Hand-over from the visit to a joint purchasing office of several river authorities.

Their survey crews map dykes and flood plains from small clearings where nothing can roll, be thrown or be caught. They want an electric fixed-wing survey drone that takes off and lands vertically, and they will tender for 200 a year.

- Span is 2,160 mm, the class named in the tender. Assembled, it must stand under a 500 mm bench in the field trailer, whichever way its propellers have stopped. Taken down, no piece may be longer than 1,350 mm.
- Ready to fly with its battery and a 0.4 kg camera it should weigh 6.9 kg. Rated payload is 1.3 kg, camera included.
- One battery must cover 60 km of survey lines at about 18 m/s with that camera. The structure must bear 2 g in turns and gusts at full payload.
- The authorities own the cameras: body 70 × 62 × 52 mm, four M3 points at 83 × 48 mm, a lens 46 mm across that reaches 37 mm below the mounting face, 12 V. Their chargers serve 24 V lithium packs.
- Two people rig it without tools. Spare wings and tails are bought in separate lots, years apart, so any of them must fit any aircraft.
- A crew member must be able to block arming from outside and to cut the battery off by hand.
- It works from wet grass and in dew, from -10 to 40 °C.

We are a light-aircraft and model firm with machining, turning, laser and knife cutting, composite lay-up, foam and plastics moulding, sheet forming, several kinds of 3D printing, woodwork and electronics assembly. Outside suppliers do castings, pressings, springs, coatings, tube, motors and batteries.

**Design reasoning**

**What the aircraft has to lift**

I size everything for 9.3 kg: an estimated 8.4 kg with the camera, plus the other 0.9 kg of payload. Hover then asks 9.3 × 9.81 / 4 = 23 N from each of four rotors.

The pack is six cells, 25 Ah and 2.7 kg. I estimate 62 A in hover and 15 A in cruise with the camera. Two minutes of hover take 2 Ah. If I use 80% of the pack, 18 Ah remain, or 1.2 hours: about 77 km at 18 m/s.

The wing has 0.59 m². With an assumed maximum lift coefficient of 1.2 it stalls at about 14.5 m/s fully loaded, so 18 m/s leaves room.

**Separate propellers for lifting and for cruising**

A tail-sitter needs no second drive, but a body over a metre long can't stand under 500 mm. Tilting rotors save a motor, but one propeller must then do both jobs. A lift propeller of 5.5 inch pitch needs 18 / 0.14 = 129 turns a second just to keep up with 18 m/s; one of 12 inch pitch needs 59. So four fixed 15 × 5.5 inch rotors lift, and a 16 × 12 inch propeller in the nose pulls. Nothing tilts.

**Landing on the belly**

The nose propeller reaches 203 mm from a shaft 87 mm above the belly. Legs that clear it must be at least 116 mm long, which puts the 395 mm fin at 511 mm. So the aircraft lands on its belly, on a 0.4 mm vacuum-formed PVC skin, and the blades fold. A stop in the yoke ends the fold at 50 degrees, just clear of the blunt nose.

**Taking the span apart**

A one-piece wing is too long, so each half slides over two carbon joiners and a sprung latch holds it. A tail carried on the rotor booms would make each boom over 1,400 mm long with its front propeller in line, again too much. The tail therefore sits on the fuselage, on a spigot with one thumb screw.

At 2 g each wing carries about 84.5 N/m over the 969 mm outside the joint, so 84.5 × 0.969² / 2 = 40 N m. The lift acts near the main joiner, an 11.9 × 9 mm tube with a section modulus of 111 mm³: 360 MPa. The rear joiner's 9.8 × 8 mm section would see 780 MPa alone, so it only shares the load and stops twist.

For spares to fit, the cross tubes and the wing spars are glued with both joiners pushed through them at their pitch. The main joiner has 0.1 mm of play and the rear one 0.2 mm, which takes up errors of pitch.

**Thin foam on ribs**

The flying surfaces and fuselage are moulded foam, which takes knocks and suits 200 sets a year. Ours weighs 0.15 g/cm³. Solid, the constant-chord inner 446 mm of one wing would weigh 8,000 mm² × 446 mm × 0.15 mg = 0.5 kg. So the wing is an upper skin of 3.6 mm on 3.5 mm ribs, open below for the mould and closed by a bonded lower skin. Foam webs tie the spars to both skins. Ailerons, elevators and rudder are small enough to stay solid.

**Booms and lift rotors**

The rotors stand 856 mm apart across and 812 mm fore and aft. Their tips pass 40 mm from the nose propeller's circle and 27 mm behind the wing.

Each 4118 motor needs an estimated 0.49 N m in hover at 9.3 kg, against 0.55 rated and 0.87 peak. At peak, thrust is about 41 N. With 379 mm to the nearest collar that makes 15.5 N m in the 20 × 18 mm carbon boom. The weakest section is the lead slot, with about 150 mm³: 100 MPa.

The motor mounts are milled from 6061 aluminium. At 800 a year they don't carry a casting die, and the 1.2 mm tub also cools the controller inside it. A dowel into the boom stands each motor upright. Drain holes let water out.

The pylons and hard points that tie each boom to both spars are sintered nylon, as are the root ribs, horns and latches: complex shapes in hundreds, without tools. Four thumb screws hold each boom, and an off-centre peg lets it fit only its own wing.

**The nose drive**

Cruise takes about 300 W at the motor's feed. At an assumed 4,500 rpm and 80% efficiency that is 0.5 N m, against 1.1 rated. The 4125 motor bolts to a 3 mm aluminium cross, so its screws clamp metal only. The cross is screwed to inserts in a nylon duct. Air enters round the 50 mm motor through the duct's 55 mm bore, passes the pack and the boards, and leaves by three 44 × 12 mm vents under the rear fuselage. The yoke is milled 6061; the adapter is turned from 7075.

**Control surfaces**

At 20 m/s the air presses with 245 Pa. With half of that over an aileron of 350 × 66 mm, acting at mid-chord, the hinge needs 0.09 N m. A 17 g servo stalls at 0.34 N m, and its 17 mm arm drives an 18 mm horn. The rudder uses the same servo. The smaller elevators use 0.22 N m units.

**Keeping the balance**

The rotors' centre lies 104 mm behind the leading edge. I estimate the centre of gravity at 96 mm with the camera and 108 mm at full payload, past the aft limit of 102 mm. Moving the pack 30 mm forward shifts it by 2.7 × 30 / 9.3 = 9 mm. A snap-in spacer fixes the pack in either place. An aluminium eye on the main cross tube lets the crew hang the aircraft and check.

**Current and leads**

All rotors at rated torque take 82 A, avionics included. A ten-second transition takes an estimated 137 A, and the autopilot limits the sum to the 150 A of plug and fuse. AWG6 feeds the power board. AWG10 feeds each wing with 40 A against its 51 A. Leads run through the booms and a channel in each wing, and the plugs at wing, boom and tail mate as the pieces go together. Motors, controllers, servos, autopilot, receiver and radio are bought. The frames and most trays are laser-cut plywood, the battery tray is routed polycarbonate, and the two boards are made to our layout.

**Building it and looking after it**

Frames, trays and nose duct are glued into the left shell, and the right shell closes it. Root ribs with their sockets follow. Tail, wings and booms are built aside and fitted; propellers go on last. In the field the front cover opens by a finger catch to the pack and its plug. The rear cover lies over the compass, so it has a nylon clip and no magnets. Each aileron servo comes out with its hatch.

**Against the brief**

- Span: met, 2,160 mm.
- Height: met, 395 mm against 500. A blade pointing straight down tips the nose up and lowers the fin; the antenna then stands highest, at about 410 mm.
- Longest piece: met, 1,193 mm against 1,350, a boom with its propellers turned in line.
- Mass of 6.9 kg: missed. I estimate 8.4 kg, mostly because of the foam's density. The foam must be moulded lighter, and a smaller pack can give up some of the 17 km to spare; how far the two cover the 1.5 kg has to be worked out, along with the skins' stiffness and the balance.
- Payload of 1.3 kg: rotors and wiring are sized for it, with the pack forward; to be tested.
- 60 km at 18 m/s: 77 km estimated; to be tested.
- 2 g: to be tested by a proof load. Fully loaded, the wing stalls before 2 g below about 20 m/s.
- Camera: met. It sits on four M3 rubber mounts at 83 × 48 mm over a 50 mm port, with 12 V from the power board. Its mounting face is 43 mm up, so the 46 mm lens ends 43 − 37 = 6 mm above the belly's underside.
- 24 V packs: 22.8 V nominal, but 26.1 V when full; to be tested with their chargers. The authorities have yet to tell us the voltage at which these stop, and the pack's cells must suit it.
- Rigging without tools: met, with latches and nine thumb screws.
- Interchangeable wings and tails: to be tested across batches.
- Blocking and isolation: met, with a lit switch on the back and a plug under the front cover.
- Wet grass, dew and temperature: to be tested. The rear vents and the camera port are open underneath: the vents need splash baffles and the port a clear window.

Two weak spots must go. Nothing parks the nose propeller, so a blade that stops downward hangs 53 mm below the belly when folded, or 116 mm if it swings open, and can strike on landing. The cruise motor needs a position sensor and a controller that parks the blades level before the descent; whether they stay level in the rotors' wash is to be tested.

The motor feeds have no fuses of their own, so a fault too small for the 150 A fuse can set a lead alight. Each needs one wherever its wire gets thinner, chosen to protect that wire and still carry the measured peaks, since a fuse that opens in hover brings the aircraft down. The model that follows still lacks these fuses, the parking, the baffles and window, and the lighter foam and pack, and it can't be released before they are in and the 6.9 kg is met.

A third weak spot stays open: only the screws' 0.6 N m limits how hard a mount squeezes its boom. Before release each boom end needs an aluminium sleeve inside to back its 1 mm wall; none is drawn so far.

design.py (build123d, millimetres) builds the pieces and their assembly, and ends with product, the parts list, where each made piece names the folder of its shop programs. Part 1 of 4:

FILE: design.py
"""Quadplane survey drone of 2160 mm span: x along the left wing, y aft of the leading edge, z up from the belly."""
import math
from functools import cache

from build123d import *


PVC = 0.4  # belly skin
# Fuselage rows: y, half width, belly, back, fullness (2 is an ellipse)
FUSELAGE = [(-270, 32, 55, 119, 2), (-260, 41, 45, 126, 2.1), (-245, 51, 34, 133, 2.3), (-206, 67, 15, 144, 2.9),
            (-150, 80, 4, 152, 3.4), (-80, 87, PVC, 157, 3.6), (0, 88, PVC, 159, 3.6), (150, 88, PVC, 159, 3.6),
            (300, 85, PVC, 157, 3.6), (460, 74, 6, 149, 3.6), (620, 58, 29, 137, 3.5), (760, 41, 60, 125, 3.4),
            (833, 32, 78, 118, 3.2)]
NOSE_Y, TAIL_JOINT_Y = FUSELAGE[0][0], FUSELAGE[-1][0]
THRUST_Z = 87
DRAFT = 1.5

# Flying surfaces, rows: station, leading edge, trailing edge, thickness, rise
WING = [(114, 0, 292, 38, 0), (560, 0, 292, 38, 0), (660, 1, 292, 38, 0), (760, 6, 288, 36, 0), (850, 15, 275, 33, 0),
        (920, 26, 263, 29, 0), (980, 42, 255, 25, 1), (1025, 65, 250, 20, 3), (1055, 94, 247, 15, 5),
        (1072, 126, 246, 11, 6), (1080, 170, 245, 6, 6)]
TAILPLANE = [(13, 840, 1022, 20, 0), (90, 840, 1022, 20, 0), (160, 843, 1022, 19, 0), (220, 850, 1021, 18, 0),
             (260, 866, 1020, 15, 0), (283, 891, 1019, 12, 0), (293, 922, 1018, 8, 0), (297, 960, 1018, 5, 0)]
FIN = [(120, 855, 1056, 22, 0), (215, 861, 1054, 21, 0), (290, 867, 1052, 19, 0), (330, 873, 1051, 18, 0),
       (360, 886, 1050, 16, 0), (382, 911, 1049, 12, 0), (392, 945, 1048, 8, 0), (395, 985, 1047, 5, 0)]
WING_Z, TAIL_Z = 112, 106
CAMBER = 0.04  # NACA four-digit section
TRAILING_EDGE = 3.2
ROOT_RIB = (91, 111)
ROOT_FILLET = [(56, -8, 328, 53, 0), (72, -4, 307, 44, 0), (82, -2, 297, 40, 0), (ROOT_RIB[0], *WING[0][1:])]

# Propeller blades, rows: radius, chord, sweep of the mid-chord toward the leading edge, pitch angle, thickness
LIFT_BLADE = [(7, 14, 0, 0, 4.5), (20, 16, 0, 10, 4), (40, 32, -2, 19, 3.5), (60, 43, -4, 19, 3.2), (90, 40, -3, 14, 3),
              (130, 32, -2, 10, 2.4), (165, 23, -1, 8, 1.8), (183, 16, -1, 7, 1.4), (190.5, 9, -2, 7, 1)]
CRUISE_BLADE = [(7, 9, 0, 80, 5.5), (18, 15, 0, 58, 5), (40, 29, -1, 40, 4.2), (65, 31, -1, 30, 3.6), (100, 26, -1, 22, 2.8),
                (140, 19, -1, 17, 2), (167, 12, -2, 14, 1.4), (177, 6, -3, 13, 1)]

GLUE = 0.1  # bond line
SEAM = 0.4  # gap round covers
FOAM_DENSITY = 0.15e-3  # g/mm3
SKIN, UPPER_SKIN, HULL, KEEL, RIB, LEDGE = 3.5, 3.6, 4, 5, 3.5, 4

# Inside of the fuselage, rows as above
ROOM = [(-216, 44, 34, 112, 2.8), (-150, 64, 17, 120, 3.4), (-80, 68, 13, 127, 3.8), (0, 68, 13, 132, 4), (300, 68, 13, 132, 4),
        (460, 60, 19, 127, 3.8), (520, 54, 26, 119, 3.8), (620, 45, 41, 118, 3.6), (760, 30, 71, 113, 3.4), (806, 25, 81, 112, 3.4)]
# Bays between the fuselage's formers and ledges: y, then each span in z
BAYS = [((-251, -236), (-5, 160)), ((-212, -142), (-5, 110)), ((-137, -66), (26, 112)), ((-126, -46), (-5, 15)), ((-41, 40), (-5, 15)), ((-72, 40), (26, 45)),
        ((-10, 40), (104, 130)), ((-2, 73), (137, 153)), ((54, 162), (-5, 15)), ((54, 175), (35, 107)), ((182, 251), (-5, 127)),
        ((263, 412), (-5, 56), (67, 133)), ((373, 412), (120, 160)), ((417, 495), (-5, 160)), ((500, 632), (-5, 93)), ((637, 715), (-5, 160)), ((720, 798), (-5, 160))]
PLY = 3
FRAME_X, FRAME_Y, FRAME_Z = (66, 69), (45, 258), (28, 133)  # side frames
FRAME_BAR_Y = 214
BULKHEAD_Y, BULKHEAD_TOP, BULKHEAD_TABS = 55, 116, [(42, 54), (98, 110)]
HEEL_ROOT, HEEL_TIP, HEEL_OVER = 14, 4, 1  # the balance buckle's heel bears on the bulkhead, so that the hung aircraft can't turn it on its tube
BATTERY = (92, 180, 72)  # 6S 25 Ah pack
# The pack lies between the bulkhead and a moulded stop, with a spacer ahead of it; for a heavy payload the spacer goes behind it
TRIM, SPACER_W, BATTERY_STOP = 30, 72, (14, 36)  # the stop's length and top
STOP_Y = BULKHEAD_Y - BATTERY[1] - TRIM
TRIM_SLOT, TRIM_SLOTS = (SPACER_W + 0.4, 16, 2), [(0, STOP_Y + TRIM / 2), (0, BULKHEAD_Y - TRIM / 2)]
BATTERY_TRAY, BATTERY_TRAY_Z = [(54, STOP_Y), (62, -80), (62, 166)], (20, 22)
STRAP_YS, STRAP_W, STRAP_T = (-105, -20), 20, 1.5
STRAP_SLOT = (5, 23, 2)  # width, length, corner radius
STRAP_SLOTS = [(side * (BATTERY[0] + STRAP_SLOT[0]) / 2, y) for y in STRAP_YS for side in (1, -1)]
TRAY_WINDOW, TRAY_WINDOWS = (35, 42, 5), [(x, y) for y in (-100, -50, 0, 87, 136) for x in (-21, 21)]
TRAY_OPENINGS = [(STRAP_SLOT, STRAP_SLOTS), (TRIM_SLOT, TRIM_SLOTS), (TRAY_WINDOW, TRAY_WINDOWS)]
MAIN_PLUG_Y, FEED_Z, FEED_WINDOW = -68, 103, (30, 15)
CAMERA_Y, CAMERA_TRAY_Z, CAMERA_HOLES, CAMERA_PORT = 218, 32, (41.5, 24), 50
AVIONICS_TRAY, AVIONICS_Z = [(73, 262), (68, 412)], 60
RECEIVER_TRAY, RECEIVER_Z, RECEIVER_Y = [(57, 520), (50, 600)], 100, 560
AUTOPILOT, AUTOPILOT_Y, DAMPING_PAD = (50, 84, 16), 366, 3
RADIO, RADIO_Y, RADIO_Z, AERIAL_PORT = (12, 56, 32), 92, 61, -20
SMA = 6.35  # 1/4-36 thread of an SMA jack
PCB, SPACER, DAMPER, STUD_LONG, CAMERA_FLANGE = 1.6, 8, 8, 8, 3
# Boards: width, length and the rows of their screws, which all lie under the middle cover
POWER_BOARD, POWER_BOARD_Y = (100, 80, (-20, 35.5)), 124
# Holes for the battery wires and three XT90 sockets in the power board, plus first, and their drill
POWER_PADS = {"J1": ([(8, -30), (-8, -30)], 5.5), "J2": ([(-30, -31), (-41, -31)], 5), "J3": ([(40, -10.5), (40, 0.5)], 5), "J4": ([(-40, -10.5), (-40, 0.5)], 5)}
SIGNAL_BOARD, SIGNAL_BOARD_Y = (100, 48, (-19.5, 19.5)), 292
BOARD_INSET, BOARD_CORNER = 4.5, 3

# Covers, with the half outlines of their seats and openings
FRONT_SEAT_Z, MIDDLE_SEAT_Z, REAR_SEAT_Z = 117, 140, 126
FRONT_COVER_Y = (-211, -14)
FRONT_OPENING = [(36, ROOM[0][0]), (48, -205), (56, -150), (64, -90), (64, FRONT_COVER_Y[1])]
MIDDLE_COVER = [(42, 78), (71, 90), (73, 150), (70, 219), (59, 295), (48, 368)]
MIDDLE_OPENING = [(62, 96), (62, 219), (50, 295), (41, 352)]
REAR_COVER = [(44, 503), (33, 626)]
REAR_OPENING = [(34, 513), (27, 610)]
CLIP_W, CLIP_Z, CLIP_GRIP = 14, 133, (4, 147)  # the grip's thickness and top
CLIP_T, CLIP_BRIDGE, CLIP_RAMP, BARB = 3, 4, 35, 0.8
MAGNET = (8, 3)
# Left magnets stand north up and right ones south up, so that their fields cancel at the compass
MAGNETS = [(side * x, y, z) for x, y, z in ((59, -172, FRONT_SEAT_Z), (6, 360, MIDDLE_SEAT_Z)) for side in (1, -1)]
CATCH_Z, CATCH_LONG, CATCH_TRAVEL, CATCH_KNOB_Y = 159.5, 38, 6, -12
CATCH_BITE, CATCH_RAMP, CATCH_EAR = 3.2, 30, 5
CATCH_SPRING = dict(wire=0.5, outer=5, active_coils=10, free_length=19.5, fitted_length=14)  # 3.2 N as fitted
CATCHES = [Pos(0, FRONT_COVER_Y[1], CATCH_Z), Pos(0, MIDDLE_COVER[0][1], CATCH_Z) * Rot(0, 0, 180)]
ANTENNA_PLATE, ANTENNA_Y, ANTENNA_LONG = (38, (22, 69), (157, 159)), 59, 193
DECK_HOLE, DECK_HOLE_D, DECK_HOLE_Z = (19, 7), 4, (156.5, 160)  # blind, one each side, ahead of the antenna
WELL_D, SWITCH_WELL, TAIL_WELL = 24, (438, 142), (734, 121.5)  # round wells in the back: y, floor
SWITCH_D, SWITCH_LONG, SWITCH_PLATE = 8, 13, 2
VENT, VENT_YS = (44, 12), (535, 560, 585)  # outlets for the cooling air under the rear fuselage
BELLY_Y, BELLY_TOP = (-185, 470), 14
ESC_FRAME, ESC_SINK, ESC_Y, ESC_Z, ESC_FACE = (96, 47), (78, 38), -13, 73, 89

# Wing; heights count from the chord plane
ROOT_X, SPAR_Z = WING[0][0], 10
MAIN_Y, MAIN_D, MAIN_JOINER = 85, 14, 900
REAR_Y, REAR_D, REAR_JOINER = 170, 12, 530
SPARS = [(MAIN_Y, MAIN_D), (REAR_Y, REAR_D)]
JOINER_PLAY = 0.5
# Inner tubes are bought ground this much under their bores; the rear joiner also takes up the error of pitch
MAIN_FIT, REAR_FIT = 0.1, 0.2
SPAR_END, TIP_SPAR = 520, (MAIN_JOINER / 2 + JOINER_PLAY, MAIN_JOINER + JOINER_PLAY)
# Outside, bore and length
GROUND_TUBES = {"Main joiner": (MAIN_D - 2 - MAIN_FIT, MAIN_D - 5, MAIN_JOINER), "Rear joiner": (REAR_D - 2 - REAR_FIT, REAR_D - 4, REAR_JOINER),
                "Tip spar": (MAIN_D - 2 - MAIN_FIT, MAIN_D - 3, TIP_SPAR[1] - TIP_SPAR[0])}
# Foam webs tie each spar to both skins: span, y and diameter of the spar
WEBS = [((ROOT_X, SPAR_END + 1), MAIN_Y, MAIN_D), ((SPAR_END + 1, TIP_SPAR[1]), MAIN_Y, MAIN_D - 2 - MAIN_FIT), ((ROOT_X, SPAR_END), REAR_Y, REAR_D)]
JOINER_STOP = (9.9, 15)
WING_SKIN = [(ROOT_X - 10, 12), (700, 14), (850, 26), (930, 39), (990, 58), (1030, 86), (1030, 220), (525, 220), (525, 262), (ROOT_X - 10, 262)]  # underside
WING_RIBS = (215, 320, 428, 510, 580, 660, 745, 830, 895)
CHANNEL_Y, CHANNEL_W, CHANNEL_H = 127, 54, 14  # wire channel
POWER_Y, SIGNAL_Y = CHANNEL_Y - 10, CHANNEL_Y + 10
SERVO_HATCH, HATCH_X, HATCH_Z, HATCH_LID, HATCH_SCREW = 56, 620, (-5, 1), 1.5, 23.5
ROOT_SCREWS = (19, 42, 187)
LATCH_Y, LATCH_W, LATCH_T, LATCH_Z, LATCH_SCREW_X = 90, 17, 2.2, 31.2, 120
LATCH_SCREWS = [(LATCH_SCREW_X, LATCH_Y + k * 4.5) for k in (1, -1)]
PITOT_X, PITOT_Y, PITOT_Z, PITOT_D = 594, (-32, 64), 0.4, 4
SENSOR_X, SENSOR_Y, SENSOR_BARB_X, SLEEVE_END, STATIC_Y = 574, 122, 3, 54, 59
AILERON_X, AILERON_HINGE, AILERON_HINGES, AILERON_HORN_X = (532, 882), (225, 6.5), (565, 710, 850), 636
HINGE_D, HINGE_LONG, HINGE_GAP, END_GAP = 3, 16, 1, 1.5

# Tail; the tailplane's heights count from its chord plane
SPINE_X = TAILPLANE[0][0]
ELEVATOR_X, ELEVATOR_HINGE, ELEVATOR_HINGES, ELEVATOR_HORN_X = (45, 236), (980, 0), (75, 215), 49
ELEVATOR_CAP, ELEVATOR_TONGUE = 8, (986, 998)
TAIL_SKIN, TAIL_RIBS = [(57, 852), (160, 855), (220, 862), (262, 881), (275, 905), (275, 973), (3, 973), (3, 912), (57, 912)], (135, 215)
FIN_CORES, FIN_CORE_TOP = [(((877, 939), 13), ((897, 938), 7.5)), (((951, 979), 12), ((952, 977), 7.5))], 350  # length and width at root and top
CONE_SCREWS = [(844, 78, 81), (976, 96, 99)]  # y, seat of the head, top of the pad
RUDDER_Z, RUDDER_Y, RUDDER_HINGES, RUDDER_LINK_Z = (121, 321), 1000, (175, 295), 81
RUDDER_TONGUE, POST_D, POST_FLATS, POST_SEAT_Z = (6, 1024, 131), 6, 4.4, 116
TAIL_SPAR_D, TAIL_SPAR_Y, TAIL_SPAR_LONG, FIN_SPAR_Y, FIN_SPAR_Z = 6, 933, 480, 945, (100, 310)
SPIGOT, SPIGOT_Z, SPIGOT_Y, TAIL_PLUG_Z = (34, 22), 98, ROOM[-1][0] + 3, 94.5
TAIL_SCREW_Y, TAIL_TOP, JOINT_PLATE, TAIL_PORT_X = 826, 120.5, 3, 7
SPINE_WALL, TAIL_FLANGE, TAIL_PLUG_SCREW_X = 1.6, (2.5, 4), 13.5
FIN_EAR_Y, FIN_SCREW_Z, FIN_SCREW_HOLE = 925, 124, 2.5
FIN_SCREWS = [(side, FIN_EAR_Y + 2.5 * side) for side in (1, -1)]

# Servos (length, width, height) and their linkage
BIG_SERVO, SMALL_SERVO = (28, 13, 30), (23, 12, 25)
SERVO_NOSE, SERVO_LUG, SERVO_ARM, ARM_LIFT, LINK = 6.5, 6, 17, 4, 85
AILERON_SERVO_Z, ELEVATOR_SERVO_Z = 5.5, -1.5
PUSHROD_D, PUSHROD_INSET, PUSHROD_THREAD, CLEVIS_LONG = 1.8, 14, 10, 21
PUSHROD_LONG = LINK - 2 * PUSHROD_INSET

# Booms and lift rotors
BOOM_X, BOOM_Z, BOOM_D = 428, 90, 20
FRONT_ROTOR_Y, REAR_ROTOR_Y = -302, 510
PYLON_TOP, PYLON_SCREW_X, PYLON_EAR, COLLAR_W, PINCH_Z, PINCH_X = 12.5, 20, 4.5, 16, -14.5, 5.5
KEY_PEG, PEG_D, PEG_LONG = (3.5, 146), 4.5, 9  # outboard on each pylon, so that a boom fits only its own wing
LEAD_SLOT = (10.4, 26)  # takes the plug's stem with its leads folded down at both ends
# Motor mount: origin on the boom's axis under the motor, y toward the wing
POD_W, POD_Y, POD_Z, POD_R, POD_WALL, POD_ROUND = 42, (-44, 46), (-12, 10), 17, 1.2, 5
NECK_W, NECK_END, NECK_R, CLAMP_GAP, WIRE_BORE, WIRE_BORE_Y = 35, 73, 6, 0.4, 16, 36
POCKET_ROUND, POCKET_CORNER, SCREW_BOSS = 4, 6.5, 6.4
CLAMP_SCREWS = [(x, y) for y in (53, 66) for x in (13.5, -13.5)]
PLATE_SCREWS = [(x, y) for y in (-35, 40) for x in (14.5, -14.5)]
CAP_Y, CAP_R, CAP_FLANGE, CAP_HUMP, CAP_TOP = (POD_Y[1] + 0.5, NECK_END), 5, 8.5, 21, 13
CLOCK_PIN, CLOCK_HOLE, CLOCK_Y = (3, 4), 2.98, 62  # a dowel pressed into the mount's seat enters the boom and stands the motor upright
DRAIN_D, DRAINS = 4, [(0, -34), (0, 32)]
MOTOR_PLATE, LEAD_Y, PLATE_THREAD, PLATE_HOLE_DEEP = 2, -17, 6.5, 9
SOLDER_TABS, SOLDER_Z = (14, 20), 6.4  # on the lift controller
LIFT_MOTOR = dict(d=46, long=32, base=4.5, stack=18, shaft=4, out=4, bearing=(9, 4), bolts=(25, 3))  # 4118: four M3 on 25
PROP_HUB, PROP_SCREWS = 5, [(6, 0), (-6, 0)]  # two M3, 12 apart
# name, x, y, 1 if it turns anticlockwise from above, angle of the blades
ROTORS = [("front right rotor", -BOOM_X, FRONT_ROTOR_Y, 1, 87), ("rear left rotor", BOOM_X, REAR_ROTOR_Y, 1, 90),
          ("front left rotor", BOOM_X, FRONT_ROTOR_Y, -1, 94), ("rear right rotor", -BOOM_X, REAR_ROTOR_Y, -1, 90)]

# Cruise drive: z runs forward from the motor's base
CUP_D, CUP_BORE, NOSE_RING = 58, 55, (62, 10)
CUP_FOOT, CUP_CORNER = (60, 8), 6
FIREWALL, FIREWALL_ARM, FIREWALL_BOLTS, INSERT_LONG = 3, 12, 66, 6
MOTOR_BASE_Y, CRUISE_LEAD = ROOM[0][0] - FIREWALL, -19.5
CRUISE_MOTOR = dict(d=50, long=55, base=8, stack=25, shaft=6, out=6, bearing=(15, 5), bolts=(30, 4))  # 4125: four M4 on 30
ADAPTER_Z, ADAPTER_D, ADAPTER_HUB, ADAPTER_LONG, ADAPTER_BORE = CRUISE_MOTOR["long"], 19, 17, 40, 7
ADAPTER_FLANGE, ADAPTER_BOLTS = (32, 3), 25  # four M3 on 25 in the motor's bell
SEAT_D, SEAT_LONG, STUD_D, DRIVE_PIN_X = 10, 7, 8, 7.3
STUD_RELIEF, DRIVE_PIN_DEEP, SEAT_PLAY, ADAPTER_THREAD = (6.2, 2.5), 5, 0.04, 8
YOKE, FORK_W, FORK_FLOOR, FORK_R, PIVOT_X = (62, 14, 10), 6.2, 20.5, 1.6, 26
PIVOT_D, PIVOT_THREAD = 4, 7  # shoulder screws
YOKE_Z = ADAPTER_Z + ADAPTER_HUB
SPINNER_D, SPINNER_LONG, SPINNER_TIP, SPINNER_ARC, SPINNER_SKIRT = 38, 47, 9, 110, 5
SPINNER_ROOM, SPINNER_PILOT, SPINNER_SEAT, SPINNER_SLOT = (35, 25, 25), (8.1, 30), 42, YOKE[1] + 0.2
PROP_ANGLE, BLADE_FOLDS, FOLD = 6, (7, 0), 50

CUT, KEEP = Mode.SUBTRACT, Mode.INTERSECT


# Features: each works on the part that is being built

def about(middle, size):
    return middle - size / 2, middle + size / 2


def wider(span, by):
    return span[0] - by, span[1] + by


def both(x, ys):
    """Places on the left and on the right."""
    return [(side * x, y) for y in ys for side in (1, -1)]


def on_circle(d, count, start=45):
    return [(d / 2 * math.cos(a), d / 2 * math.sin(a)) for a in (math.radians(start + 360 * k / count) for k in range(count))]


def block(x, y, z, mode=Mode.ADD, r=0, along="z", draft=0):
    """A pad or pocket. Each size is (from, to) or a centred width; it is extruded along one axis, with corners of radius r."""
    x, y, z = (v if isinstance(v, tuple) else about(0, v) for v in (x, y, z))
    plane, u, v, w = {"x": (Plane.YZ, y, z, x), "y": (Plane.ZX, z, x, y), "z": (Plane.XY, x, y, z)}[along]
    with BuildSketch(plane.offset(w[0])) as outline:
        with Locations((sum(u) / 2, sum(v) / 2)):
            size = abs(u[1] - u[0]), abs(v[1] - v[0])
            RectangleRounded(*size, r) if r else Rectangle(*size)
    extrude(outline.sketch, w[1] - w[0], taper=draft, mode=mode)


def prism(corners, span, plane=Plane.XY, mode=Mode.ADD, r=0, draft=0):
    """A polygon with corners of radius r, extruded over span along the plane's normal."""
    with BuildSketch(plane.offset(span[0])) as outline:
        Polygon(*corners, align=None)
        if r:
            fillet(outline.vertices(), r)
    way = plane.z_dir * math.copysign(1, span[1] - span[0])
    extrude(outline.sketch, abs(span[1] - span[0]), dir=way, taper=draft, mode=mode)


def rounds(places, d, span, mode=Mode.ADD, along="z"):
    """Round bosses or holes. Places are (x, y) along z, (y, z) along x and (x, z) along y."""
    plane, way = {"x": (Plane.YZ, 1), "y": (Plane.XZ, -1), "z": (Plane.XY, 1)}[along]
    with BuildSketch(plane.offset(way * span[0])) as circles:
        with Locations(*places):
            Circle(d / 2)
    extrude(circles.sketch, way * (span[1] - span[0]), mode=mode)


def inset(corners, by, z, draft, mode=Mode.ADD):
    """A drafted pad that stands back from an outline."""
    plans = []
    for height in z:
        with BuildSketch(Plane.XY.offset(height)) as plan:
            Polygon(*corners, align=None)
            back = by + abs(height - z[0]) * math.tan(math.radians(draft))
            if back:
                offset(amount=-back, kind=Kind.INTERSECTION)
        plans.append(plan.sketch)
    loft(plans, ruled=True, mode=mode)


def turned(profile, mode=Mode.ADD):
    """A profile of (diameter, z) revolved about z."""
    with BuildSketch(Plane.XZ) as half:
        Polygon(*[(d / 2, z) for d, z in profile], align=None)
    revolve(half.sketch, Axis.Z, mode=mode)


def hexagon(flats, span, mode=Mode.ADD):
    prism(on_circle(flats / math.cos(math.pi / 6), 6, 0), span, mode=mode)


def symmetric(half):
    return [*half, *[(-x, y) for x, y in reversed(half)]]


AXIS = [(0, 0)]


# Lofted bodies

def faired(rows, count):
    """Rows at even steps, on curves that pass through the given ones and never overshoot them."""
    steps = [math.hypot(b[0] - a[0], max(abs(v - u) for u, v in zip(a[1:3], b[1:3]))) ** 0.7 for a, b in zip(rows, rows[1:])]
    rates = [[(v - u) / h for u, v in zip(a, b)] for a, b, h in zip(rows, rows[1:], steps)]
    slopes = [rates[0], *([2 * p * q / (p + q) if p * q > 0 else 0 for p, q in zip(a, b)] for a, b in zip(rates, rates[1:])), rates[-1]]
    out = []
    for i in range(count - 1):
        s, k = i * sum(steps) / (count - 1), 0
        while s > steps[k]:
            s, k = s - steps[k], k + 1
        t, h = s / steps[k], steps[k]
        out.append([(1 + 2 * t) * (1 - t) ** 2 * a + t * (1 - t) ** 2 * h * p + t * t * (3 - 2 * t) * b + t * t * (t - 1) * h * q
                    for a, b, p, q in zip(rows[k], rows[k + 1], slopes[k], slopes[k + 1])])
    return [*out, rows[-1]]


def pod_section(y, half, belly, back, fullness, whole=False):
    """A section of the fuselage, or its left half. Belly and back lean away from the centre seam by the draft."""
    middle, high, lean = (belly + back) / 2, (back - belly) / 2, math.tan(math.radians(DRAFT))
    points = []
    for k in range(13):
        across, up = math.sin(k * math.pi / 12), -math.cos(k * math.pi / 12)
        reach = (abs(across) ** fullness + abs(up) ** fullness) ** (-1 / fullness)
        x = round(half * reach * across, 6)
        points.append(Vector(x, y, middle + (high - lean * x) * reach * up))
    pace = half * math.pi / 12
    flank = Edge.make_spline(points, [Vector(pace, 0, pace * lean), Vector(-pace, 0, pace * lean)], parameters=list(range(13)), scale=False)
    return Face(Wire([flank, flank.mirror(Plane.YZ) if whole else Edge.make_line(points[-1], points[0])]))


def pod(rows, count, whole=False):
    with BuildPart() as body:
        loft([pod_section(*row, whole) for row in faired(rows, count)])
    return body.part


@cache
def whole_pod():
    return pod(FUSELAGE, 32, whole=True)


@cache
def inner_pod(whole):
    return pod([(y, half - HULL, belly + KEEL, back - HULL, n) for y, half, belly, back, n in FUSELAGE], 32, whole)


def ordinate(s, chord, thickness, camber, side, edge=TRAILING_EDGE):
    """Height of an aerofoil's upper (1) or lower (-1) face at the share s of its chord."""
    mean = camber * chord * (s * (0.8 - s) / 0.16 if s < 0.4 else (1 - s) * (s + 0.2) / 0.36)
    half = 5 * thickness * (0.2969 * math.sqrt(s) - 0.126 * s - 0.3516 * s ** 2 + 0.2843 * s ** 3 - 0.1036 * s ** 4)
    return mean + side * (half + edge * s / 2)


def aerofoil(x, lead, trail, thickness, rise, camber=0.0, edge=TRAILING_EDGE):
    chord = trail - lead
    shares = [(1 - math.cos(k * math.pi / 20), -1 if k > 0 else 1) for k in range(-10, 11)]
    points = [Vector(x, lead + s * chord, rise + ordinate(s, chord, thickness, camber, side, edge)) for s, side in shares]
    return Face(Wire([Edge.make_spline(points, parameters=list(range(21))), Edge.make_line(points[-1], points[0])]))


def root_height(y, side=1):
    _, _, chord, thickness, _ = WING[0]
    return ordinate(y / chord, chord, thickness, CAMBER, side)


def surface(rows, count, camber=0.0):
    with BuildPart() as body:
        loft([aerofoil(*row, camber) for row in faired(rows, count)])
    return body.part


def under_skin(rows, count, side, camber=0.0):
    """All that lies below the inner face of a flying surface's upper (1) or lower (-1) skin."""
    sections, skin = [], UPPER_SKIN if side > 0 else SKIN
    for x, lead, trail, thickness, rise in faired(rows, count):
        chord, x, points = trail - lead, x - 15 * (x == rows[0][0]), []
        for s in (1 - math.cos((k + 0.5) * math.pi / 20) for k in range(1, 10)):
            z, ahead = (ordinate(share, chord, thickness, camber, side) for share in (s, s - 1 / chord))
            points.append(Vector(x, lead + s * chord, rise + z - side * skin * math.hypot(1, z - ahead)))
        base = [points[-1], *(Vector(x, p.Y, -60) for p in (points[-1], points[0])), points[0]]
        sections.append(Face(Wire([Edge.make_spline(points, parameters=list(range(9))), *(Edge.make_line(a, b) for a, b in zip(base, base[1:]))])))
    with BuildPart() as room:
        loft(sections)
    return room.part


@cache
def wing_skin():
    return surface(WING, 30, CAMBER)


@cache
def tailplane_skin():
    return surface(TAILPLANE, 18)


@cache
def fin_skin():
    return surface(FIN, 18).rotate(Axis.Y, -90)


@cache
def fuselage_skin():
    """The left half, with the fillet that carries the wing root."""
    with BuildPart() as half:
        add(whole_pod())
        split(bisect_by=Plane.YZ)
        loft([aerofoil(*row, CAMBER).translate((0, 0, WING_Z)) for row in ROOT_FILLET])
    return half.part


def blade_sections(rows):
    """A blade along x that leads toward +y and pulls toward +z."""
    return [aerofoil(radius, -chord / 2, chord / 2, thickness, 0, edge=0.5).rotate(Axis.X, 180 + pitch).translate((0, sweep, 0))
            for radius, chord, sweep, pitch, thickness in faired(rows, 14)]


def at_station(rows, y):
    """The row of a lofted body at y."""
    fine = faired(rows, 120)
    a, b = next((a, b) for a, b in zip(fine, fine[1:]) if b[0] >= y)
    return [u + (v - u) * (y - a[0]) / (b[0] - a[0]) for u, v in zip(a, b)]


def board_holes(board, y=0):
    return both(board[0] / 2 - BOARD_INSET, [y + row for row in board[2]])


# Fuselage

def front_cover_zone(gap=0.0, mode=Mode.ADD):
    front, rear = wider(FRONT_COVER_Y, -gap)
    prism([(front, FRONT_SEAT_Z), (rear, FRONT_SEAT_Z), (rear, FRONT_SEAT_Z + 50), (front - 50, FRONT_SEAT_Z + 50)], (-100, 100), Plane.YZ, mode)


def top_cover_zone(half, seat, gap=0.0, mode=Mode.ADD):
    with BuildSketch(Plane.XY.offset(seat)) as outline:
        Polygon(*symmetric(half), align=None)
        fillet(outline.vertices(), 22)
        if gap:
            offset(amount=-gap)
    extrude(outline.sketch, 30, mode=mode)


def catch_pocket(place, y, deep, wide, mode):
    """A pocket along a cover catch, whose y counts from the seam toward the strike."""
    ends = sorted((place * Pos(0, v, 0)).position.Y for v in y)
    block(wide + 2 * GLUE, tuple(ends), (CATCH_Z - deep, CATCH_Z + 5), mode)


@cache
def fuselage_hollow():
    """All that the core forms in either shell: bays, openings, seats and grooves."""
    with BuildPart() as bays:
        for y, *spans in BAYS:
            for z in spans:
                block((-5, 100), y, z, r=3, along="x")
        for y, floor in (SWITCH_WELL, TAIL_WELL):
            block(220, about(y, WELL_D + 2 * HULL), (floor - HULL, 170), CUT)
        add(inner_pod(False).translate((-0.1, 0, 0)), mode=KEEP)
    with BuildPart() as hollow:
        block(2 * FRAME_X[1], wider(FRAME_Y, GLUE), wider(FRAME_Z, GLUE), r=3, along="x")
        block(104, (STOP_Y + 20, BATTERY_TRAY[-1][1] - 3), (12, BATTERY_TRAY_Z[1]))
        block(SPACER_W + 6, (STOP_Y + 5, STOP_Y + TRIM), (15, BATTERY_TRAY_Z[1]))
        block(144, (-128, FRAME_Y[0] + 5), about(ESC_Z, 30), r=5, along="x")
        for half, z in ((BATTERY_TRAY, (BATTERY_TRAY_Z[0], FRAME_Z[0])), (AVIONICS_TRAY, (AVIONICS_Z, AVIONICS_Z + PLY)), (RECEIVER_TRAY, (RECEIVER_Z, RECEIVER_Z + PLY))):
            prism(symmetric(half), (z[0], z[1] + 2 * GLUE))
        front_cover_zone()
        top_cover_zone(MIDDLE_COVER, MIDDLE_SEAT_Z)
        top_cover_zone(REAR_COVER, REAR_SEAT_Z)
        prism(symmetric(FRONT_OPENING), (ESC_Z + 10, FRONT_SEAT_Z + 8))
        prism(symmetric(MIDDLE_OPENING), (MIDDLE_SEAT_Z - 35, MIDDLE_SEAT_Z + 1), r=8)
        prism(symmetric(REAR_OPENING), (RECEIVER_Z, REAR_SEAT_Z + 1), r=8)
        for x, y, z in MAGNETS[::2]:
            block(2 * x + MAGNET[0] + 2 * GLUE, about(y, MAGNET[0] + 2 * GLUE), (z - MAGNET[1], z + 1), r=MAGNET[0] / 2 - 0.5)
        for place in CATCHES:
            catch_pocket(place, (-1, 8), 12, 26, Mode.ADD)
        wide, long, (floor, top) = ANTENNA_PLATE
        block(wide + 2 * GLUE, (long[0] - GLUE, long[1] + 2), (floor, top + 5), r=3)
        block(16, about(ANTENNA_Y, 13), (120, top), r=3)
        rounds([(0, THRUST_Z)], CUP_D + 2 * GLUE, (NOSE_Y - 5, ROOM[0][0] + 1), along="y")
        square, deep = CUP_FOOT
        block(square + 2 * GLUE, (MOTOR_BASE_Y - deep - GLUE, ROOM[0][0] + 1), about(THRUST_Z, square + 2 * GLUE), r=CUP_CORNER, along="y")
        rounds([(0, CAMERA_Y)], CAMERA_PORT, (-2, BELLY_TOP))
        for y in VENT_YS:
            block(VENT[0], about(y, VENT[1]), about(round(at_station(FUSELAGE, y)[2]), 4 * KEEL), r=5)
        for y, floor in (SWITCH_WELL, TAIL_WELL):
            rounds([(0, y)], WELL_D, (floor, floor + 12))
        rounds([(0, SWITCH_WELL[0])], SWITCH_D + 6, about(SWITCH_WELL[1], 3 * HULL))
        block(SPIGOT[0] + 4.6, (ROOM[-1][0] - 4, TAIL_JOINT_Y + 5), about(SPIGOT_Z, SPIGOT[1] + 4.6), r=5, along="y")
        block(12.2, (TAIL_SCREW_Y - 6.1, TAIL_JOINT_Y + 9), (SPIGOT_Z, TAIL_TOP), r=5)
        block(30.2, (TAIL_SCREW_Y - 14.1, TAIL_JOINT_Y + 20), (TAIL_TOP - 4, TAIL_TOP + 8), r=12)
        through = (FRAME_X[0], ROOT_RIB[0] + 6)
        for y, d in SPARS:
            rounds([(y, WING_Z + SPAR_Z)], d + 2 * GLUE, through, along="x")
        block(through, about(CHANNEL_Y, 42), about(WING_Z + SPAR_Z - 1, 18), r=4, along="x")
        add(pod(ROOM, 24).translate((-0.1, 0, 0)))
        add(bays.part)
        block(220, (STOP_Y - BATTERY_STOP[0], STOP_Y - GLUE), (-10, BATTERY_STOP[1]), CUT)
    return hollow.part


def flank_pocket(right, mode):
    """The cruise controller's window on the right; one more bay on the left."""
    if right:
        block((60, ROOT_RIB[0] + 6), about(ESC_Y, ESC_SINK[0] + 4), about(ESC_Z, ESC_SINK[1] + 6), mode, r=2, along="x")
    else:
        block((60, 81), about(ESC_Y, ESC_FRAME[0]), about(ESC_Z, ESC_FRAME[1]), mode, r=3, along="x")


def controller_recess():
    block((ESC_FACE - 4, 100), about(ESC_Y, ESC_FRAME[0] + 2 * GLUE), about(ESC_Z, ESC_FRAME[1] + 2 * GLUE), CUT, r=2, along="x")


def shell_outside():
    with BuildPart() as outside:
        add(fuselage_skin())
        block((ROOT_RIB[0] - 7, ROOT_RIB[1]), about(LATCH_Y, LATCH_W + 3), (WING_Z + LATCH_Z - 4, WING_Z + 50), CUT, r=2)
    return outside.part


@cache
def plain_shell():
    with BuildPart() as shell:
        add(shell_outside())
        add(fuselage_hollow(), mode=CUT)
        rounds([DECK_HOLE], DECK_HOLE_D, DECK_HOLE_Z, CUT)
    return shell.part


def make_left_shell():
    with BuildPart() as shell:
        add(plain_shell())
        flank_pocket(False, CUT)
    return shell.part


def make_right_shell():
    with BuildPart() as shell:
        add(plain_shell())
        flank_pocket(True, CUT)
        controller_recess()
        mirror(about=Plane.YZ, mode=Mode.REPLACE)
    return shell.part


def catch_seat(place):
    catch_pocket(place, (-CATCH_LONG - GLUE, 1), 10, 11, CUT)
    catch_pocket(place, (-6 - GLUE, 1), CATCH_EAR, 26, CUT)


def magnet_seats(seat):
    rounds([(x, y) for x, y, z in MAGNETS if z == seat], MAGNET[0] + 2 * GLUE, (seat - 1, seat + MAGNET[1]))


def cover_tongues(z, mode):
    for side in (1, -1):
        block(about(side * (FRONT_OPENING[-1][0] - 3.2), 5), (-75, -35), z, mode, r=2, draft=-1)


def cover_hollow(front):
    """The pocket and the magnets' seats under a cover."""
    half = [(42, -203), (50, -160), (69, -148), (75, -80), (76, FRONT_COVER_Y[1] - 5)] if front else [(38, 86), (61, 97), *MIDDLE_OPENING[1:]]
    seat, catch = (FRONT_SEAT_Z, CATCHES[0]) if front else (MIDDLE_SEAT_Z, CATCHES[1])
    with BuildPart() as hollow:
        prism(symmetric(half), (seat - 1, CATCH_Z), r=6, draft=DRAFT)
        add(inner_pod(True), mode=KEEP)
        catch_pocket(catch, (-CATCH_LONG - 4, 0), 14, 20, CUT)
        catch_pocket(catch, (-10, 0), CATCH_EAR + HULL, 34, CUT)
        if front:
            cover_tongues((seat - 6, CATCH_Z), CUT)
        magnet_seats(seat)
    return hollow.part


def front_cover_outside():
    with BuildPart() as cover:
        add(whole_pod())
        front_cover_zone(SEAM, KEEP)
        cover_tongues((FRONT_SEAT_Z - 6, FRONT_SEAT_Z), Mode.ADD)
        catch_seat(CATCHES[0])
    return cover.part


@cache
def make_front_cover():
    with BuildPart() as cover:
        add(front_cover_outside())
        add(cover_hollow(front=True), mode=CUT)
    return cover.part


def middle_cover_outside():
    with BuildPart() as cover:
        add(whole_pod())
        top_cover_zone(MIDDLE_COVER, MIDDLE_SEAT_Z, SEAM, KEEP)
        catch_seat(CATCHES[1])
    return cover.part


@cache
def make_middle_cover():
    with BuildPart() as cover:
        add(middle_cover_outside())
        add(cover_hollow(front=False), mode=CUT)
    return cover.part


def rear_cover_outside():
    with BuildPart() as cover:
        add(whole_pod())
        top_cover_zone(REAR_COVER, REAR_SEAT_Z, SEAM, KEEP)
    return cover.part


CLIP_Y = wider((RECEIVER_TRAY[0][1], RECEIVER_TRAY[1][1]), CLIP_T + GLUE)
GRIP_Y = (CLIP_Y[1] - CLIP_GRIP[0], CLIP_Y[1])


def rear_cover_hollow():
    with BuildPart() as hollow:
        prism(symmetric(REAR_OPENING), (REAR_SEAT_Z - 1, CATCH_Z), r=10, draft=DRAFT)
        add(inner_pod(True), mode=KEEP)
        block(CLIP_W + 2 * HULL, wider(CLIP_Y, 20), (CLIP_Z, CATCH_Z), CUT, draft=-DRAFT)
        block(CLIP_W + 0.8, wider(GRIP_Y, 0.4), (CLIP_Z - 1, CLIP_GRIP[1]), draft=1)
    return hollow.part


def make_rear_cover():
    with BuildPart() as cover:
        add(rear_cover_outside())
        add(rear_cover_hollow(), mode=CUT)
    return cover.part


def make_cover_clip():
    """Holds the cover over the compass without steel or magnets: two legs snap round the receiver's tray, and a pull on the grip frees them."""
    top, under = CLIP_GRIP[1], RECEIVER_Z - GLUE
    crest = under - BARB / math.tan(math.radians(CLIP_RAMP))
    with BuildPart() as clip:
        block(CLIP_W, CLIP_Y, (CLIP_Z - CLIP_BRIDGE, CLIP_Z))
        for y, inward in zip(CLIP_Y, (1, -1)):
            leg = [(0, CLIP_Z), (0, crest - 4.5), (CLIP_T - 1, crest - 4.5), (CLIP_T + BARB, crest - 0.5), (CLIP_T + BARB, crest), (CLIP_T, under), (CLIP_T, CLIP_Z)]
            prism([(y + inward * along, z) for along, z in leg], about(0, CLIP_W), Plane.YZ)
        block(CLIP_W, GRIP_Y, (CLIP_Z - CLIP_T, top), r=1, along="x")
        rounds([(y, top - 4.5) for y in wider(GRIP_Y, 3)], 8, about(0, CLIP_W), CUT, "x")
    return clip.part


def belly_section(row):
    """The skin's section: a band round the lower third of the fuselage."""
    y, half, belly, back, fullness = row
    bands = []
    for grow in (0, PVC):
        flank = pod_section(y, half + grow, belly - grow, back + grow, fullness).edges().sort_by(SortBy.LENGTH)[-1]
        left = [flank.position_at(k / 25) for k in range(10)]
        bands.append(Edge.make_spline([*(Vector(-p.X, p.Y, p.Z) for p in left[:0:-1]), *left], parameters=list(range(19))))
    return Face(Wire([*bands, *(Edge.make_line(bands[0] @ end, bands[1] @ end) for end in (0, 1))]))


def make_belly_skin():
    with BuildPart() as skin:
        loft([belly_section(row) for row in faired(FUSELAGE, 32)])
        block(200, BELLY_Y, (-1, BELLY_TOP), KEEP)
        rounds([(0, CAMERA_Y)], CAMERA_PORT, (-1, BELLY_TOP), CUT)
    return skin.part


def cut_out(x, y, r=0.0):
    """A window in the flat that is being sketched."""
    with Locations((sum(x) / 2, sum(y) / 2)):
        size = x[1] - x[0], y[1] - y[0]
        RectangleRounded(*size, r, mode=CUT) if r else Rectangle(*size, mode=CUT)


def pierce(places, d):
    with Locations(*places):
        Circle(d / 2, mode=CUT)


def make_side_frame():
    """Flat: x is the aircraft's y, y its z."""
    with BuildPart() as frame:
        with BuildSketch():
            with Locations((sum(FRAME_Y) / 2, sum(FRAME_Z) / 2)):
                RectangleRounded(FRAME_Y[1] - FRAME_Y[0], FRAME_Z[1] - FRAME_Z[0], 4)
            for y, d in SPARS:
                pierce([(y, WING_Z + SPAR_Z)], d + 2 * GLUE)
            cut_out(about(CHANNEL_Y, 46), (86, WING_Z + SPAR_Z + 6), 5)
            for y, z in (((66, 96), (86, 106)), ((128, 170), (42, 78)), ((158, 170), (86, 106))):
                cut_out(y, z, 4)
            for y in ((182, FRAME_BAR_Y - 4), (FRAME_BAR_Y + 4, 250)):
                cut_out(y, (44, 122), 5)
            for z in BULKHEAD_TABS:
                cut_out(wider((BULKHEAD_Y, BULKHEAD_Y + PLY), GLUE), wider(z, GLUE))
            cut_out(about(CAMERA_Y, 40 + 2 * GLUE), wider((CAMERA_TRAY_Z, CAMERA_TRAY_Z + PLY), GLUE))
        extrude(amount=PLY)
    return frame.part


def make_bulkhead():
    """The battery's rear stop. Flat: y is the aircraft's z."""
    with BuildPart() as bulkhead:
        with BuildSketch():
            Polygon(*symmetric([(48, BATTERY_TRAY_Z[1]), (48, FRAME_Z[0] + 1), (FRAME_X[0], FRAME_Z[0] + 1), (FRAME_X[0], BULKHEAD_TOP)]), align=None)
            for low, high in BULKHEAD_TABS:
                with Locations((0, (low + high) / 2)):
                    Rectangle(2 * FRAME_X[1], high - low)
            for x in ((-62, -42), (-34, -4), (4, 34), (42, 62)):
                cut_out(x, (40, 90), 5)
            cut_out(about(0, FEED_WINDOW[0]), about(FEED_Z, FEED_WINDOW[1]), 5)
        extrude(amount=PLY)
    return bulkhead.part


def make_battery_tray():
    with BuildPart() as tray:
        with BuildSketch() as flat:
            Polygon(*symmetric(BATTERY_TRAY), align=None)
            fillet(flat.vertices(), 4)
            for (wide, long, r), places in TRAY_OPENINGS:
                for x, y in places:
                    cut_out(about(x, wide), about(y, long), r)
            pierce(board_holes(POWER_BOARD, POWER_BOARD_Y), 3.4)
        extrude(amount=BATTERY_TRAY_Z[1] - BATTERY_TRAY_Z[0])
    return tray.part


def make_battery_spacer():
    """Its two legs snap into either cross slot of the tray, and are pinched to take it out."""
    wall, high, under = 1.2, BATTERY_STOP[1] - BATTERY_TRAY_Z[1], BATTERY_TRAY_Z[0] - BATTERY_TRAY_Z[1] - GLUE
    body, long, leg_w = SPACER_W - 8, TRIM - SEAM, TRIM_SLOT[1] - 2 * TRIM_SLOT[2]
    with BuildPart() as spacer:
        block(body, long, (0, high), r=3)
        for side in (1, -1):
            block(about(side * (body - wall) / 4, (body - 3 * wall) / 2), long - 2 * wall, (0, high), CUT, r=1.8)
            leg = [(-4, high), (0, high), (0, under), (BARB, under), (BARB, under - 0.5), (-0.6, under - 3), (-1.5, under - 3), (-1.5, high - 2), (-4, high - 2)]
            prism([(side * (SPACER_W / 2 + out), z) for out, z in leg], about(0, leg_w), Plane.XZ)
    return spacer.part


def camera_holes(y=0):
    return both(CAMERA_HOLES[0], about(y, 2 * CAMERA_HOLES[1]))


def make_camera_tray():
    with BuildPart() as tray:
        with BuildSketch():
            RectangleRounded(2 * FRAME_X[0], 80, 2)
            Rectangle(2 * FRAME_X[1], 40)
            cut_out(about(0, CAMERA_PORT + 12), about(0, CAMERA_PORT + 2), 12)
            for side in (1, -1):
                cut_out(about(side * 50, 20), about(0, 28), 5)
            pierce(camera_holes(), 3.4)
        extrude(amount=PLY)
    return tray.part


def make_avionics_tray():
    with BuildPart() as tray:
        with BuildSketch() as flat:
            Polygon(*symmetric(AVIONICS_TRAY), align=None)
            fillet(flat.vertices(), 3)
            pierce(board_holes(SIGNAL_BOARD, SIGNAL_BOARD_Y), 3.4)
            cut_out(about(0, 74), about(SIGNAL_BOARD_Y, 36), 6)
            for y in about(AUTOPILOT_Y - 2, 44):
                for x in (-44, 0, 44):
                    cut_out(about(x, 30), about(y, 34), 5)
        extrude(amount=PLY)
    return tray.part


def make_receiver_tray():
    with BuildPart() as tray:
        with BuildSketch() as flat:
            Polygon(*symmetric(RECEIVER_TRAY), align=None)
            fillet(flat.vertices(), 3)
            for x in (34, -34):
                cut_out(about(x, 18), about(RECEIVER_Y, 60), 5)
            pierce([(0, RECEIVER_Y)], 30)
        extrude(amount=PLY)
    return tray.part


def make_damping_pad():
    with BuildPart() as pad:
        block(AUTOPILOT[0] - 4, AUTOPILOT[1] - 4, (0, DAMPING_PAD), r=3)
    return pad.part


def make_balance_buckle():
    """Its eye marks the aft limit of balance, 35% of the chord: the loaded aircraft must hang from it level or nose down."""
    tip, sole = BULKHEAD_Y - HEEL_OVER - MAIN_Y, BULKHEAD_TOP - WING_Z - SPAR_Z
    with BuildPart() as buckle:
        with BuildSketch():
            with Locations((8, 0)):
                SlotCenterToCenter(16, 20)
            Polygon((tip, sole), (0, sole), (0, sole + HEEL_ROOT), (tip, sole + HEEL_TIP), align=None)
            pierce(AXIS, MAIN_D + 2 * GLUE)
            pierce([(17, 0)], 11)
        extrude(amount=2)
    return buckle.part


def make_antenna_plate():
    wide, long, (floor, top) = ANTENNA_PLATE
    with BuildPart() as plate:
        block(wide, long, (0, top - floor), r=3)
        rounds([(0, ANTENNA_Y)], 6.6, (0, top - floor), CUT)  # SMA bulkhead jack
    return plate.part


def make_switch_plate():
    with BuildPart() as plate:
        with BuildSketch():
            Circle(WELL_D / 2 - GLUE)
            pierce(AXIS, SWITCH_D + 0.2)
        extrude(amount=SWITCH_PLATE)
    return plate.part


def make_catch_housing():
    with BuildPart() as housing:
        block(11, (-CATCH_LONG, -SEAM), (-10, 0))
        block(26, (-6, -SEAM), (-CATCH_EAR, 0), r=1)
        block(6.5, (2 - CATCH_LONG, 0), about(-5, 6.5), CUT)
        block(3.5, (CATCH_KNOB_Y - CATCH_TRAVEL - 1.5, CATCH_KNOB_Y + 1.5), (-3, 0), CUT, r=1.4)
    return housing.part


def make_catch_bolt():
    tail, rise = 2 - CATCH_LONG + CATCH_SPRING["fitted_length"], 5.4
    with BuildPart() as bolt:
        prism([(tail, -8), (CATCH_BITE - rise * math.tan(math.radians(CATCH_RAMP)), -8), (CATCH_BITE, rise - 8), (CATCH_BITE, -2), (tail, -2)], (-3, 3), Plane.YZ)
        rounds([(0, CATCH_KNOB_Y)], 3.1, (-7, 0), CUT)
    return bolt.part


def make_catch_spring():
    with BuildPart() as spring:
        rounds(AXIS, CATCH_SPRING["outer"], (0, CATCH_SPRING["fitted_length"]))
        rounds(AXIS, CATCH_SPRING["outer"] - 2 * CATCH_SPRING["wire"], (0, CATCH_SPRING["fitted_length"]), CUT)
    return spring.part


def make_catch_strike():
    with BuildPart() as strike:
        block(26, (0, 8), (-12, 0))
        block(7, (0, 6), (-8.5, -1.7), CUT)
        prism([(0, 0), (0, -1), (math.tan(math.radians(CATCH_RAMP)), 0)], about(0, 9), Plane.YZ, CUT)
    return strike.part


def make_controller_frame():
    """x fore and aft, z out of the flank. The controller snaps in from the battery bay, behind four barbs."""
    half = ESC_SINK[1] / 2
    with BuildPart() as frame:
        block(*ESC_FRAME, (-4, 0), r=2)
        block(ESC_SINK[0] + 3.6, ESC_SINK[1] + 3.6, (-12, -4), r=2)
        block(ESC_SINK[0] + 0.6, ESC_SINK[1] + 0.6, (-12, -1.5), CUT)
        block(ESC_SINK[0] - 6, ESC_SINK[1], (-2, 0), CUT)
        for x, side in both(22, (1, -1)):
            block(about(x, 14), about(side * half, 6), (-12, -4), CUT)
            prism([(side * (half + out), z) for out, z in ((0.3, -4), (0.3, -13.7), (-0.7, -13.7), (0.5, -17), (1.8, -17), (1.8, -4))], about(x, 12), Plane.YZ)
    return frame.part


# Wing roots

def root_section(x, grow=0.0):
    _, lead, trail, thickness, _ = WING[0]
    return aerofoil(x, lead - grow, trail, thickness + 2 * grow, 0, CAMBER)


def rib_window(y, x, rim):
    """A lightening window between two stations of the root section."""
    ys = [y[0] + (y[1] - y[0]) * k / 2 for k in range(3)]
    with BuildSketch(Plane.YZ.offset(x[0])) as window:
        with BuildLine():
            upper = ThreePointArc(*[(v, root_height(v) - rim) for v in ys])
            Polyline(upper @ 1, (y[1], root_height(y[1], -1) + rim), (y[0], root_height(y[0], -1) + rim), upper @ 0)
        make_face()
    extrude(window.sketch, x[1] - x[0], dir=(1, 0, 0), mode=CUT)


def root_screw_seat(y):
    return round(root_height(y) - 3.5)


@cache
def whole_root_rib():
    x, wall = about(0, ROOT_RIB[1] - ROOT_RIB[0]), 1.4
    with BuildPart() as room:
        extrude(aerofoil(x[0], wall, WING[0][2], WING[0][3] - 1.6, 0, CAMBER, edge=0.8), x[1] - x[0], dir=(1, 0, 0))
        block(30, (272, 300), 40, CUT)
        rounds([(0, y) for y in ROOT_SCREWS], 9, (-15, 35), CUT)
        for web in ((x[0], x[0] + wall), (x[1] - wall, x[1])):
            block(web, (MAIN_Y - 13, REAR_Y + 12), (-15, 35), CUT)
        for y, d in SPARS:
            rounds([(y, SPAR_Z)], d + 2 * wall, x, CUT, "x")
        for y in about(CHANNEL_Y, 43):
            block(5, about(y, 4.6), (-15, 35), CUT)
    with BuildPart() as rib:
        extrude(root_section(x[0], 0.4), x[1] - x[0], dir=(1, 0, 0))
        block(x, about(LATCH_Y, LATCH_W + 2), (LATCH_Z - 1.5, LATCH_Z))
        add(room.part, mode=CUT)
        for y, d in SPARS:
            rounds([(y, SPAR_Z)], d + GLUE, x, CUT, "x")
        block(x, about(CHANNEL_Y, 38.4), about(SPAR_Z, 12.4), CUT)
        block(2.3, about(CHANNEL_Y, 44.4), about(SPAR_Z, 12.4), CUT)
    return rib.part


def root_rib(upper):
    """The two halves close round the cross tubes and the wing socket."""
    x = about(0, ROOT_RIB[1] - ROOT_RIB[0])
    split = [(-5, 0), (2, 0), (50, SPAR_Z), (200, SPAR_Z), (WING[0][2] - 2, 0), (300, 0)]
    far = 50 if upper else -50
    with BuildPart() as rib:
        add(whole_root_rib())
        prism([*split, (300, far), (-5, far)], wider(x, 1), Plane.YZ, KEEP)
        for y in ROOT_SCREWS:
            if upper:
                rounds([(0, y)], 3.2, (-5, 40), CUT)
                rounds([(0, y)], 6.4, (root_screw_seat(y), 40), CUT)
            else:
                rounds([(0, y)], 2.3, (root_screw_seat(y) - 20, 40), CUT)
    return rib.part

def make_upper_root_rib():
    return root_rib(True)


def make_lower_root_rib():
    return root_rib(False)


def mirrored(left):
    with BuildPart() as right:
        mirror(left, about=Plane.YZ)
    return right.part


PLUG_SEAT_X = ROOT_X + 3
PLUG_SCREWS = [(y, SPAR_Z) for y in about(CHANNEL_Y, 45)]


@cache
def make_left_root_plate():
    x = (ROOT_RIB[1], ROOT_X)
    with BuildPart() as plate:
        extrude(root_section(x[0]), x[1] - x[0], dir=(1, 0, 0))
        block((x[0], PLUG_SEAT_X), about(CHANNEL_Y, CHANNEL_W - 2), about(SPAR_Z, CHANNEL_H - 1))
        block((x[0], LATCH_SCREW_X + 4), about(LATCH_Y, LATCH_W), (LATCH_Z - 8, LATCH_Z))
        for y in ((16, 71), (183, 244)):
            rib_window(y, x, 4.5)
        for y, d in SPARS:
            rounds([(y, SPAR_Z)], d + 2 * GLUE, x, CUT, "x")
        block((x[0], PLUG_SEAT_X), about(CHANNEL_Y, 36.4), about(SPAR_Z, 10.4), CUT)
        rounds(PLUG_SCREWS, 1.7, (x[0], PLUG_SEAT_X), CUT, "x")
        rounds(LATCH_SCREWS, 1.7, (LATCH_Z - 8, LATCH_Z), CUT)
    return plate.part


def make_right_root_plate():
    return mirrored(make_left_root_plate())


def make_wing_latch():
    """A spring hook: it rides over the root rib and drops behind it; 5 N under the lip frees the wing."""
    catch = ROOT_RIB[0] - LATCH_SCREW_X - 0.5
    with BuildPart() as latch:
        prism([(4, 0), (4, LATCH_T), (catch, LATCH_T), (catch - 4.5, 4.5), (catch - 5.5, 3.2), (catch - 4.5, 1),
               (catch - 1, -2), (catch, -2), (catch, 0)], about(0, LATCH_W), Plane.XZ)
        rounds([(0, y - LATCH_Y) for _, y in LATCH_SCREWS], 2.5, (0, LATCH_T), CUT)
    return latch.part


# Wings

def servo_pocket(size, top_x, axis_y, z, mode):
    """For a servo that lies with its output pointing outboard."""
    long, _, high = size
    y = wider((axis_y + SERVO_NOSE - long, axis_y + SERVO_NOSE), 0.3)
    block((top_x - high - 0.3, top_x + 8), y, z, mode)
    block(about(top_x - 8, 4), wider(y, SERVO_LUG), z, mode)


def hard_point_plan(z, gap, mode):
    block(about(BOOM_X, 16 + 2 * gap), (MAIN_Y, REAR_Y), z, mode)
    for y, d in SPARS:
        block(about(BOOM_X, 2 * PYLON_SCREW_X + 12 + 2 * gap), about(y, d + 3.2 + 2 * gap), z, mode)


def spar_notch(y, z, d, x):
    rounds([(y, z)], d, x, along="x")
    block(x, about(y, d), (-15, z))


@cache
def skin_seat(wing, gap=0.0):
    """The recess in the underside of a wing or tailplane that its lower skin fills."""
    with BuildPart() as seat:
        inset(WING_SKIN if wing else TAIL_SKIN, gap, (SPAR_Z, -30), -DRAFT)
        add(under_skin(WING, 30, -1, CAMBER) if wing else under_skin(TAILPLANE, 18, -1), mode=KEEP)
    return seat.part


def rib_bays(outline, room, ribs, lands):
    """The pockets between ribs and lands, under the upper skin."""
    with BuildPart() as bays:
        inset(outline, LEDGE, (-15, 35), DRAFT)
        for x, y in [*((about(x, RIB), (-10, 1100)) for x in ribs), *lands]:
            block(x, y, (-16, 36), CUT, draft=-0.5)
        add(room, mode=KEEP)
    return bays.part


def hinge_lands(stations, hinge):
    return [(about(x, 10), about(hinge[0], 2 * HINGE_LONG + 10)) for x in stations]


PITOT_SLOT = (about(PITOT_X, 10), (-5, SLEEVE_END), (-20, 3.5))
SENSOR_PLAN = (about(SENSOR_X, 18), about(SENSOR_Y, 17))


@cache
def wing_hollow():
    """Pockets in the underside."""
    lands = [(about(ROOT_X, 12), (-10, 300)), (about(LATCH_SCREW_X, 16), about(LATCH_Y, LATCH_W + 16)), *hinge_lands(AILERON_HINGES, AILERON_HINGE),
             (wider(PITOT_SLOT[0], 4), PITOT_SLOT[1]), SENSOR_PLAN,
             ((ROOT_X, TIP_SPAR[1]), about(MAIN_Y, RIB)), ((ROOT_X, SPAR_END), about(REAR_Y, RIB))]
    with BuildPart() as hollow:
        for y, d in SPARS:
            spar_notch(y, SPAR_Z, d + 2 * GLUE, (ROOT_X - 5, SPAR_END + 1))
        spar_notch(MAIN_Y, SPAR_Z, MAIN_D - 2 + GLUE, (SPAR_END, TIP_SPAR[1] + 1))
        for end, y in ((ROOT_X + 20, about(CHANNEL_Y, CHANNEL_W)), (BOOM_X - 20, about(CHANNEL_Y, 40)), (HATCH_X, about(SIGNAL_Y, 18))):
            block((ROOT_X - 5, end), y, (-15, SPAR_Z + CHANNEL_H / 2))
        hard_point_plan((-15, SPAR_Z + 8.8), 0.2, Mode.ADD)
        block(wider(SENSOR_PLAN[0], 2), (SLEEVE_END, SIGNAL_Y), (-15, SPAR_Z))
        add(skin_seat(True))
        add(rib_bays(WING_SKIN, under_skin(WING, 30, 1, CAMBER), WING_RIBS, lands))
    return hollow.part
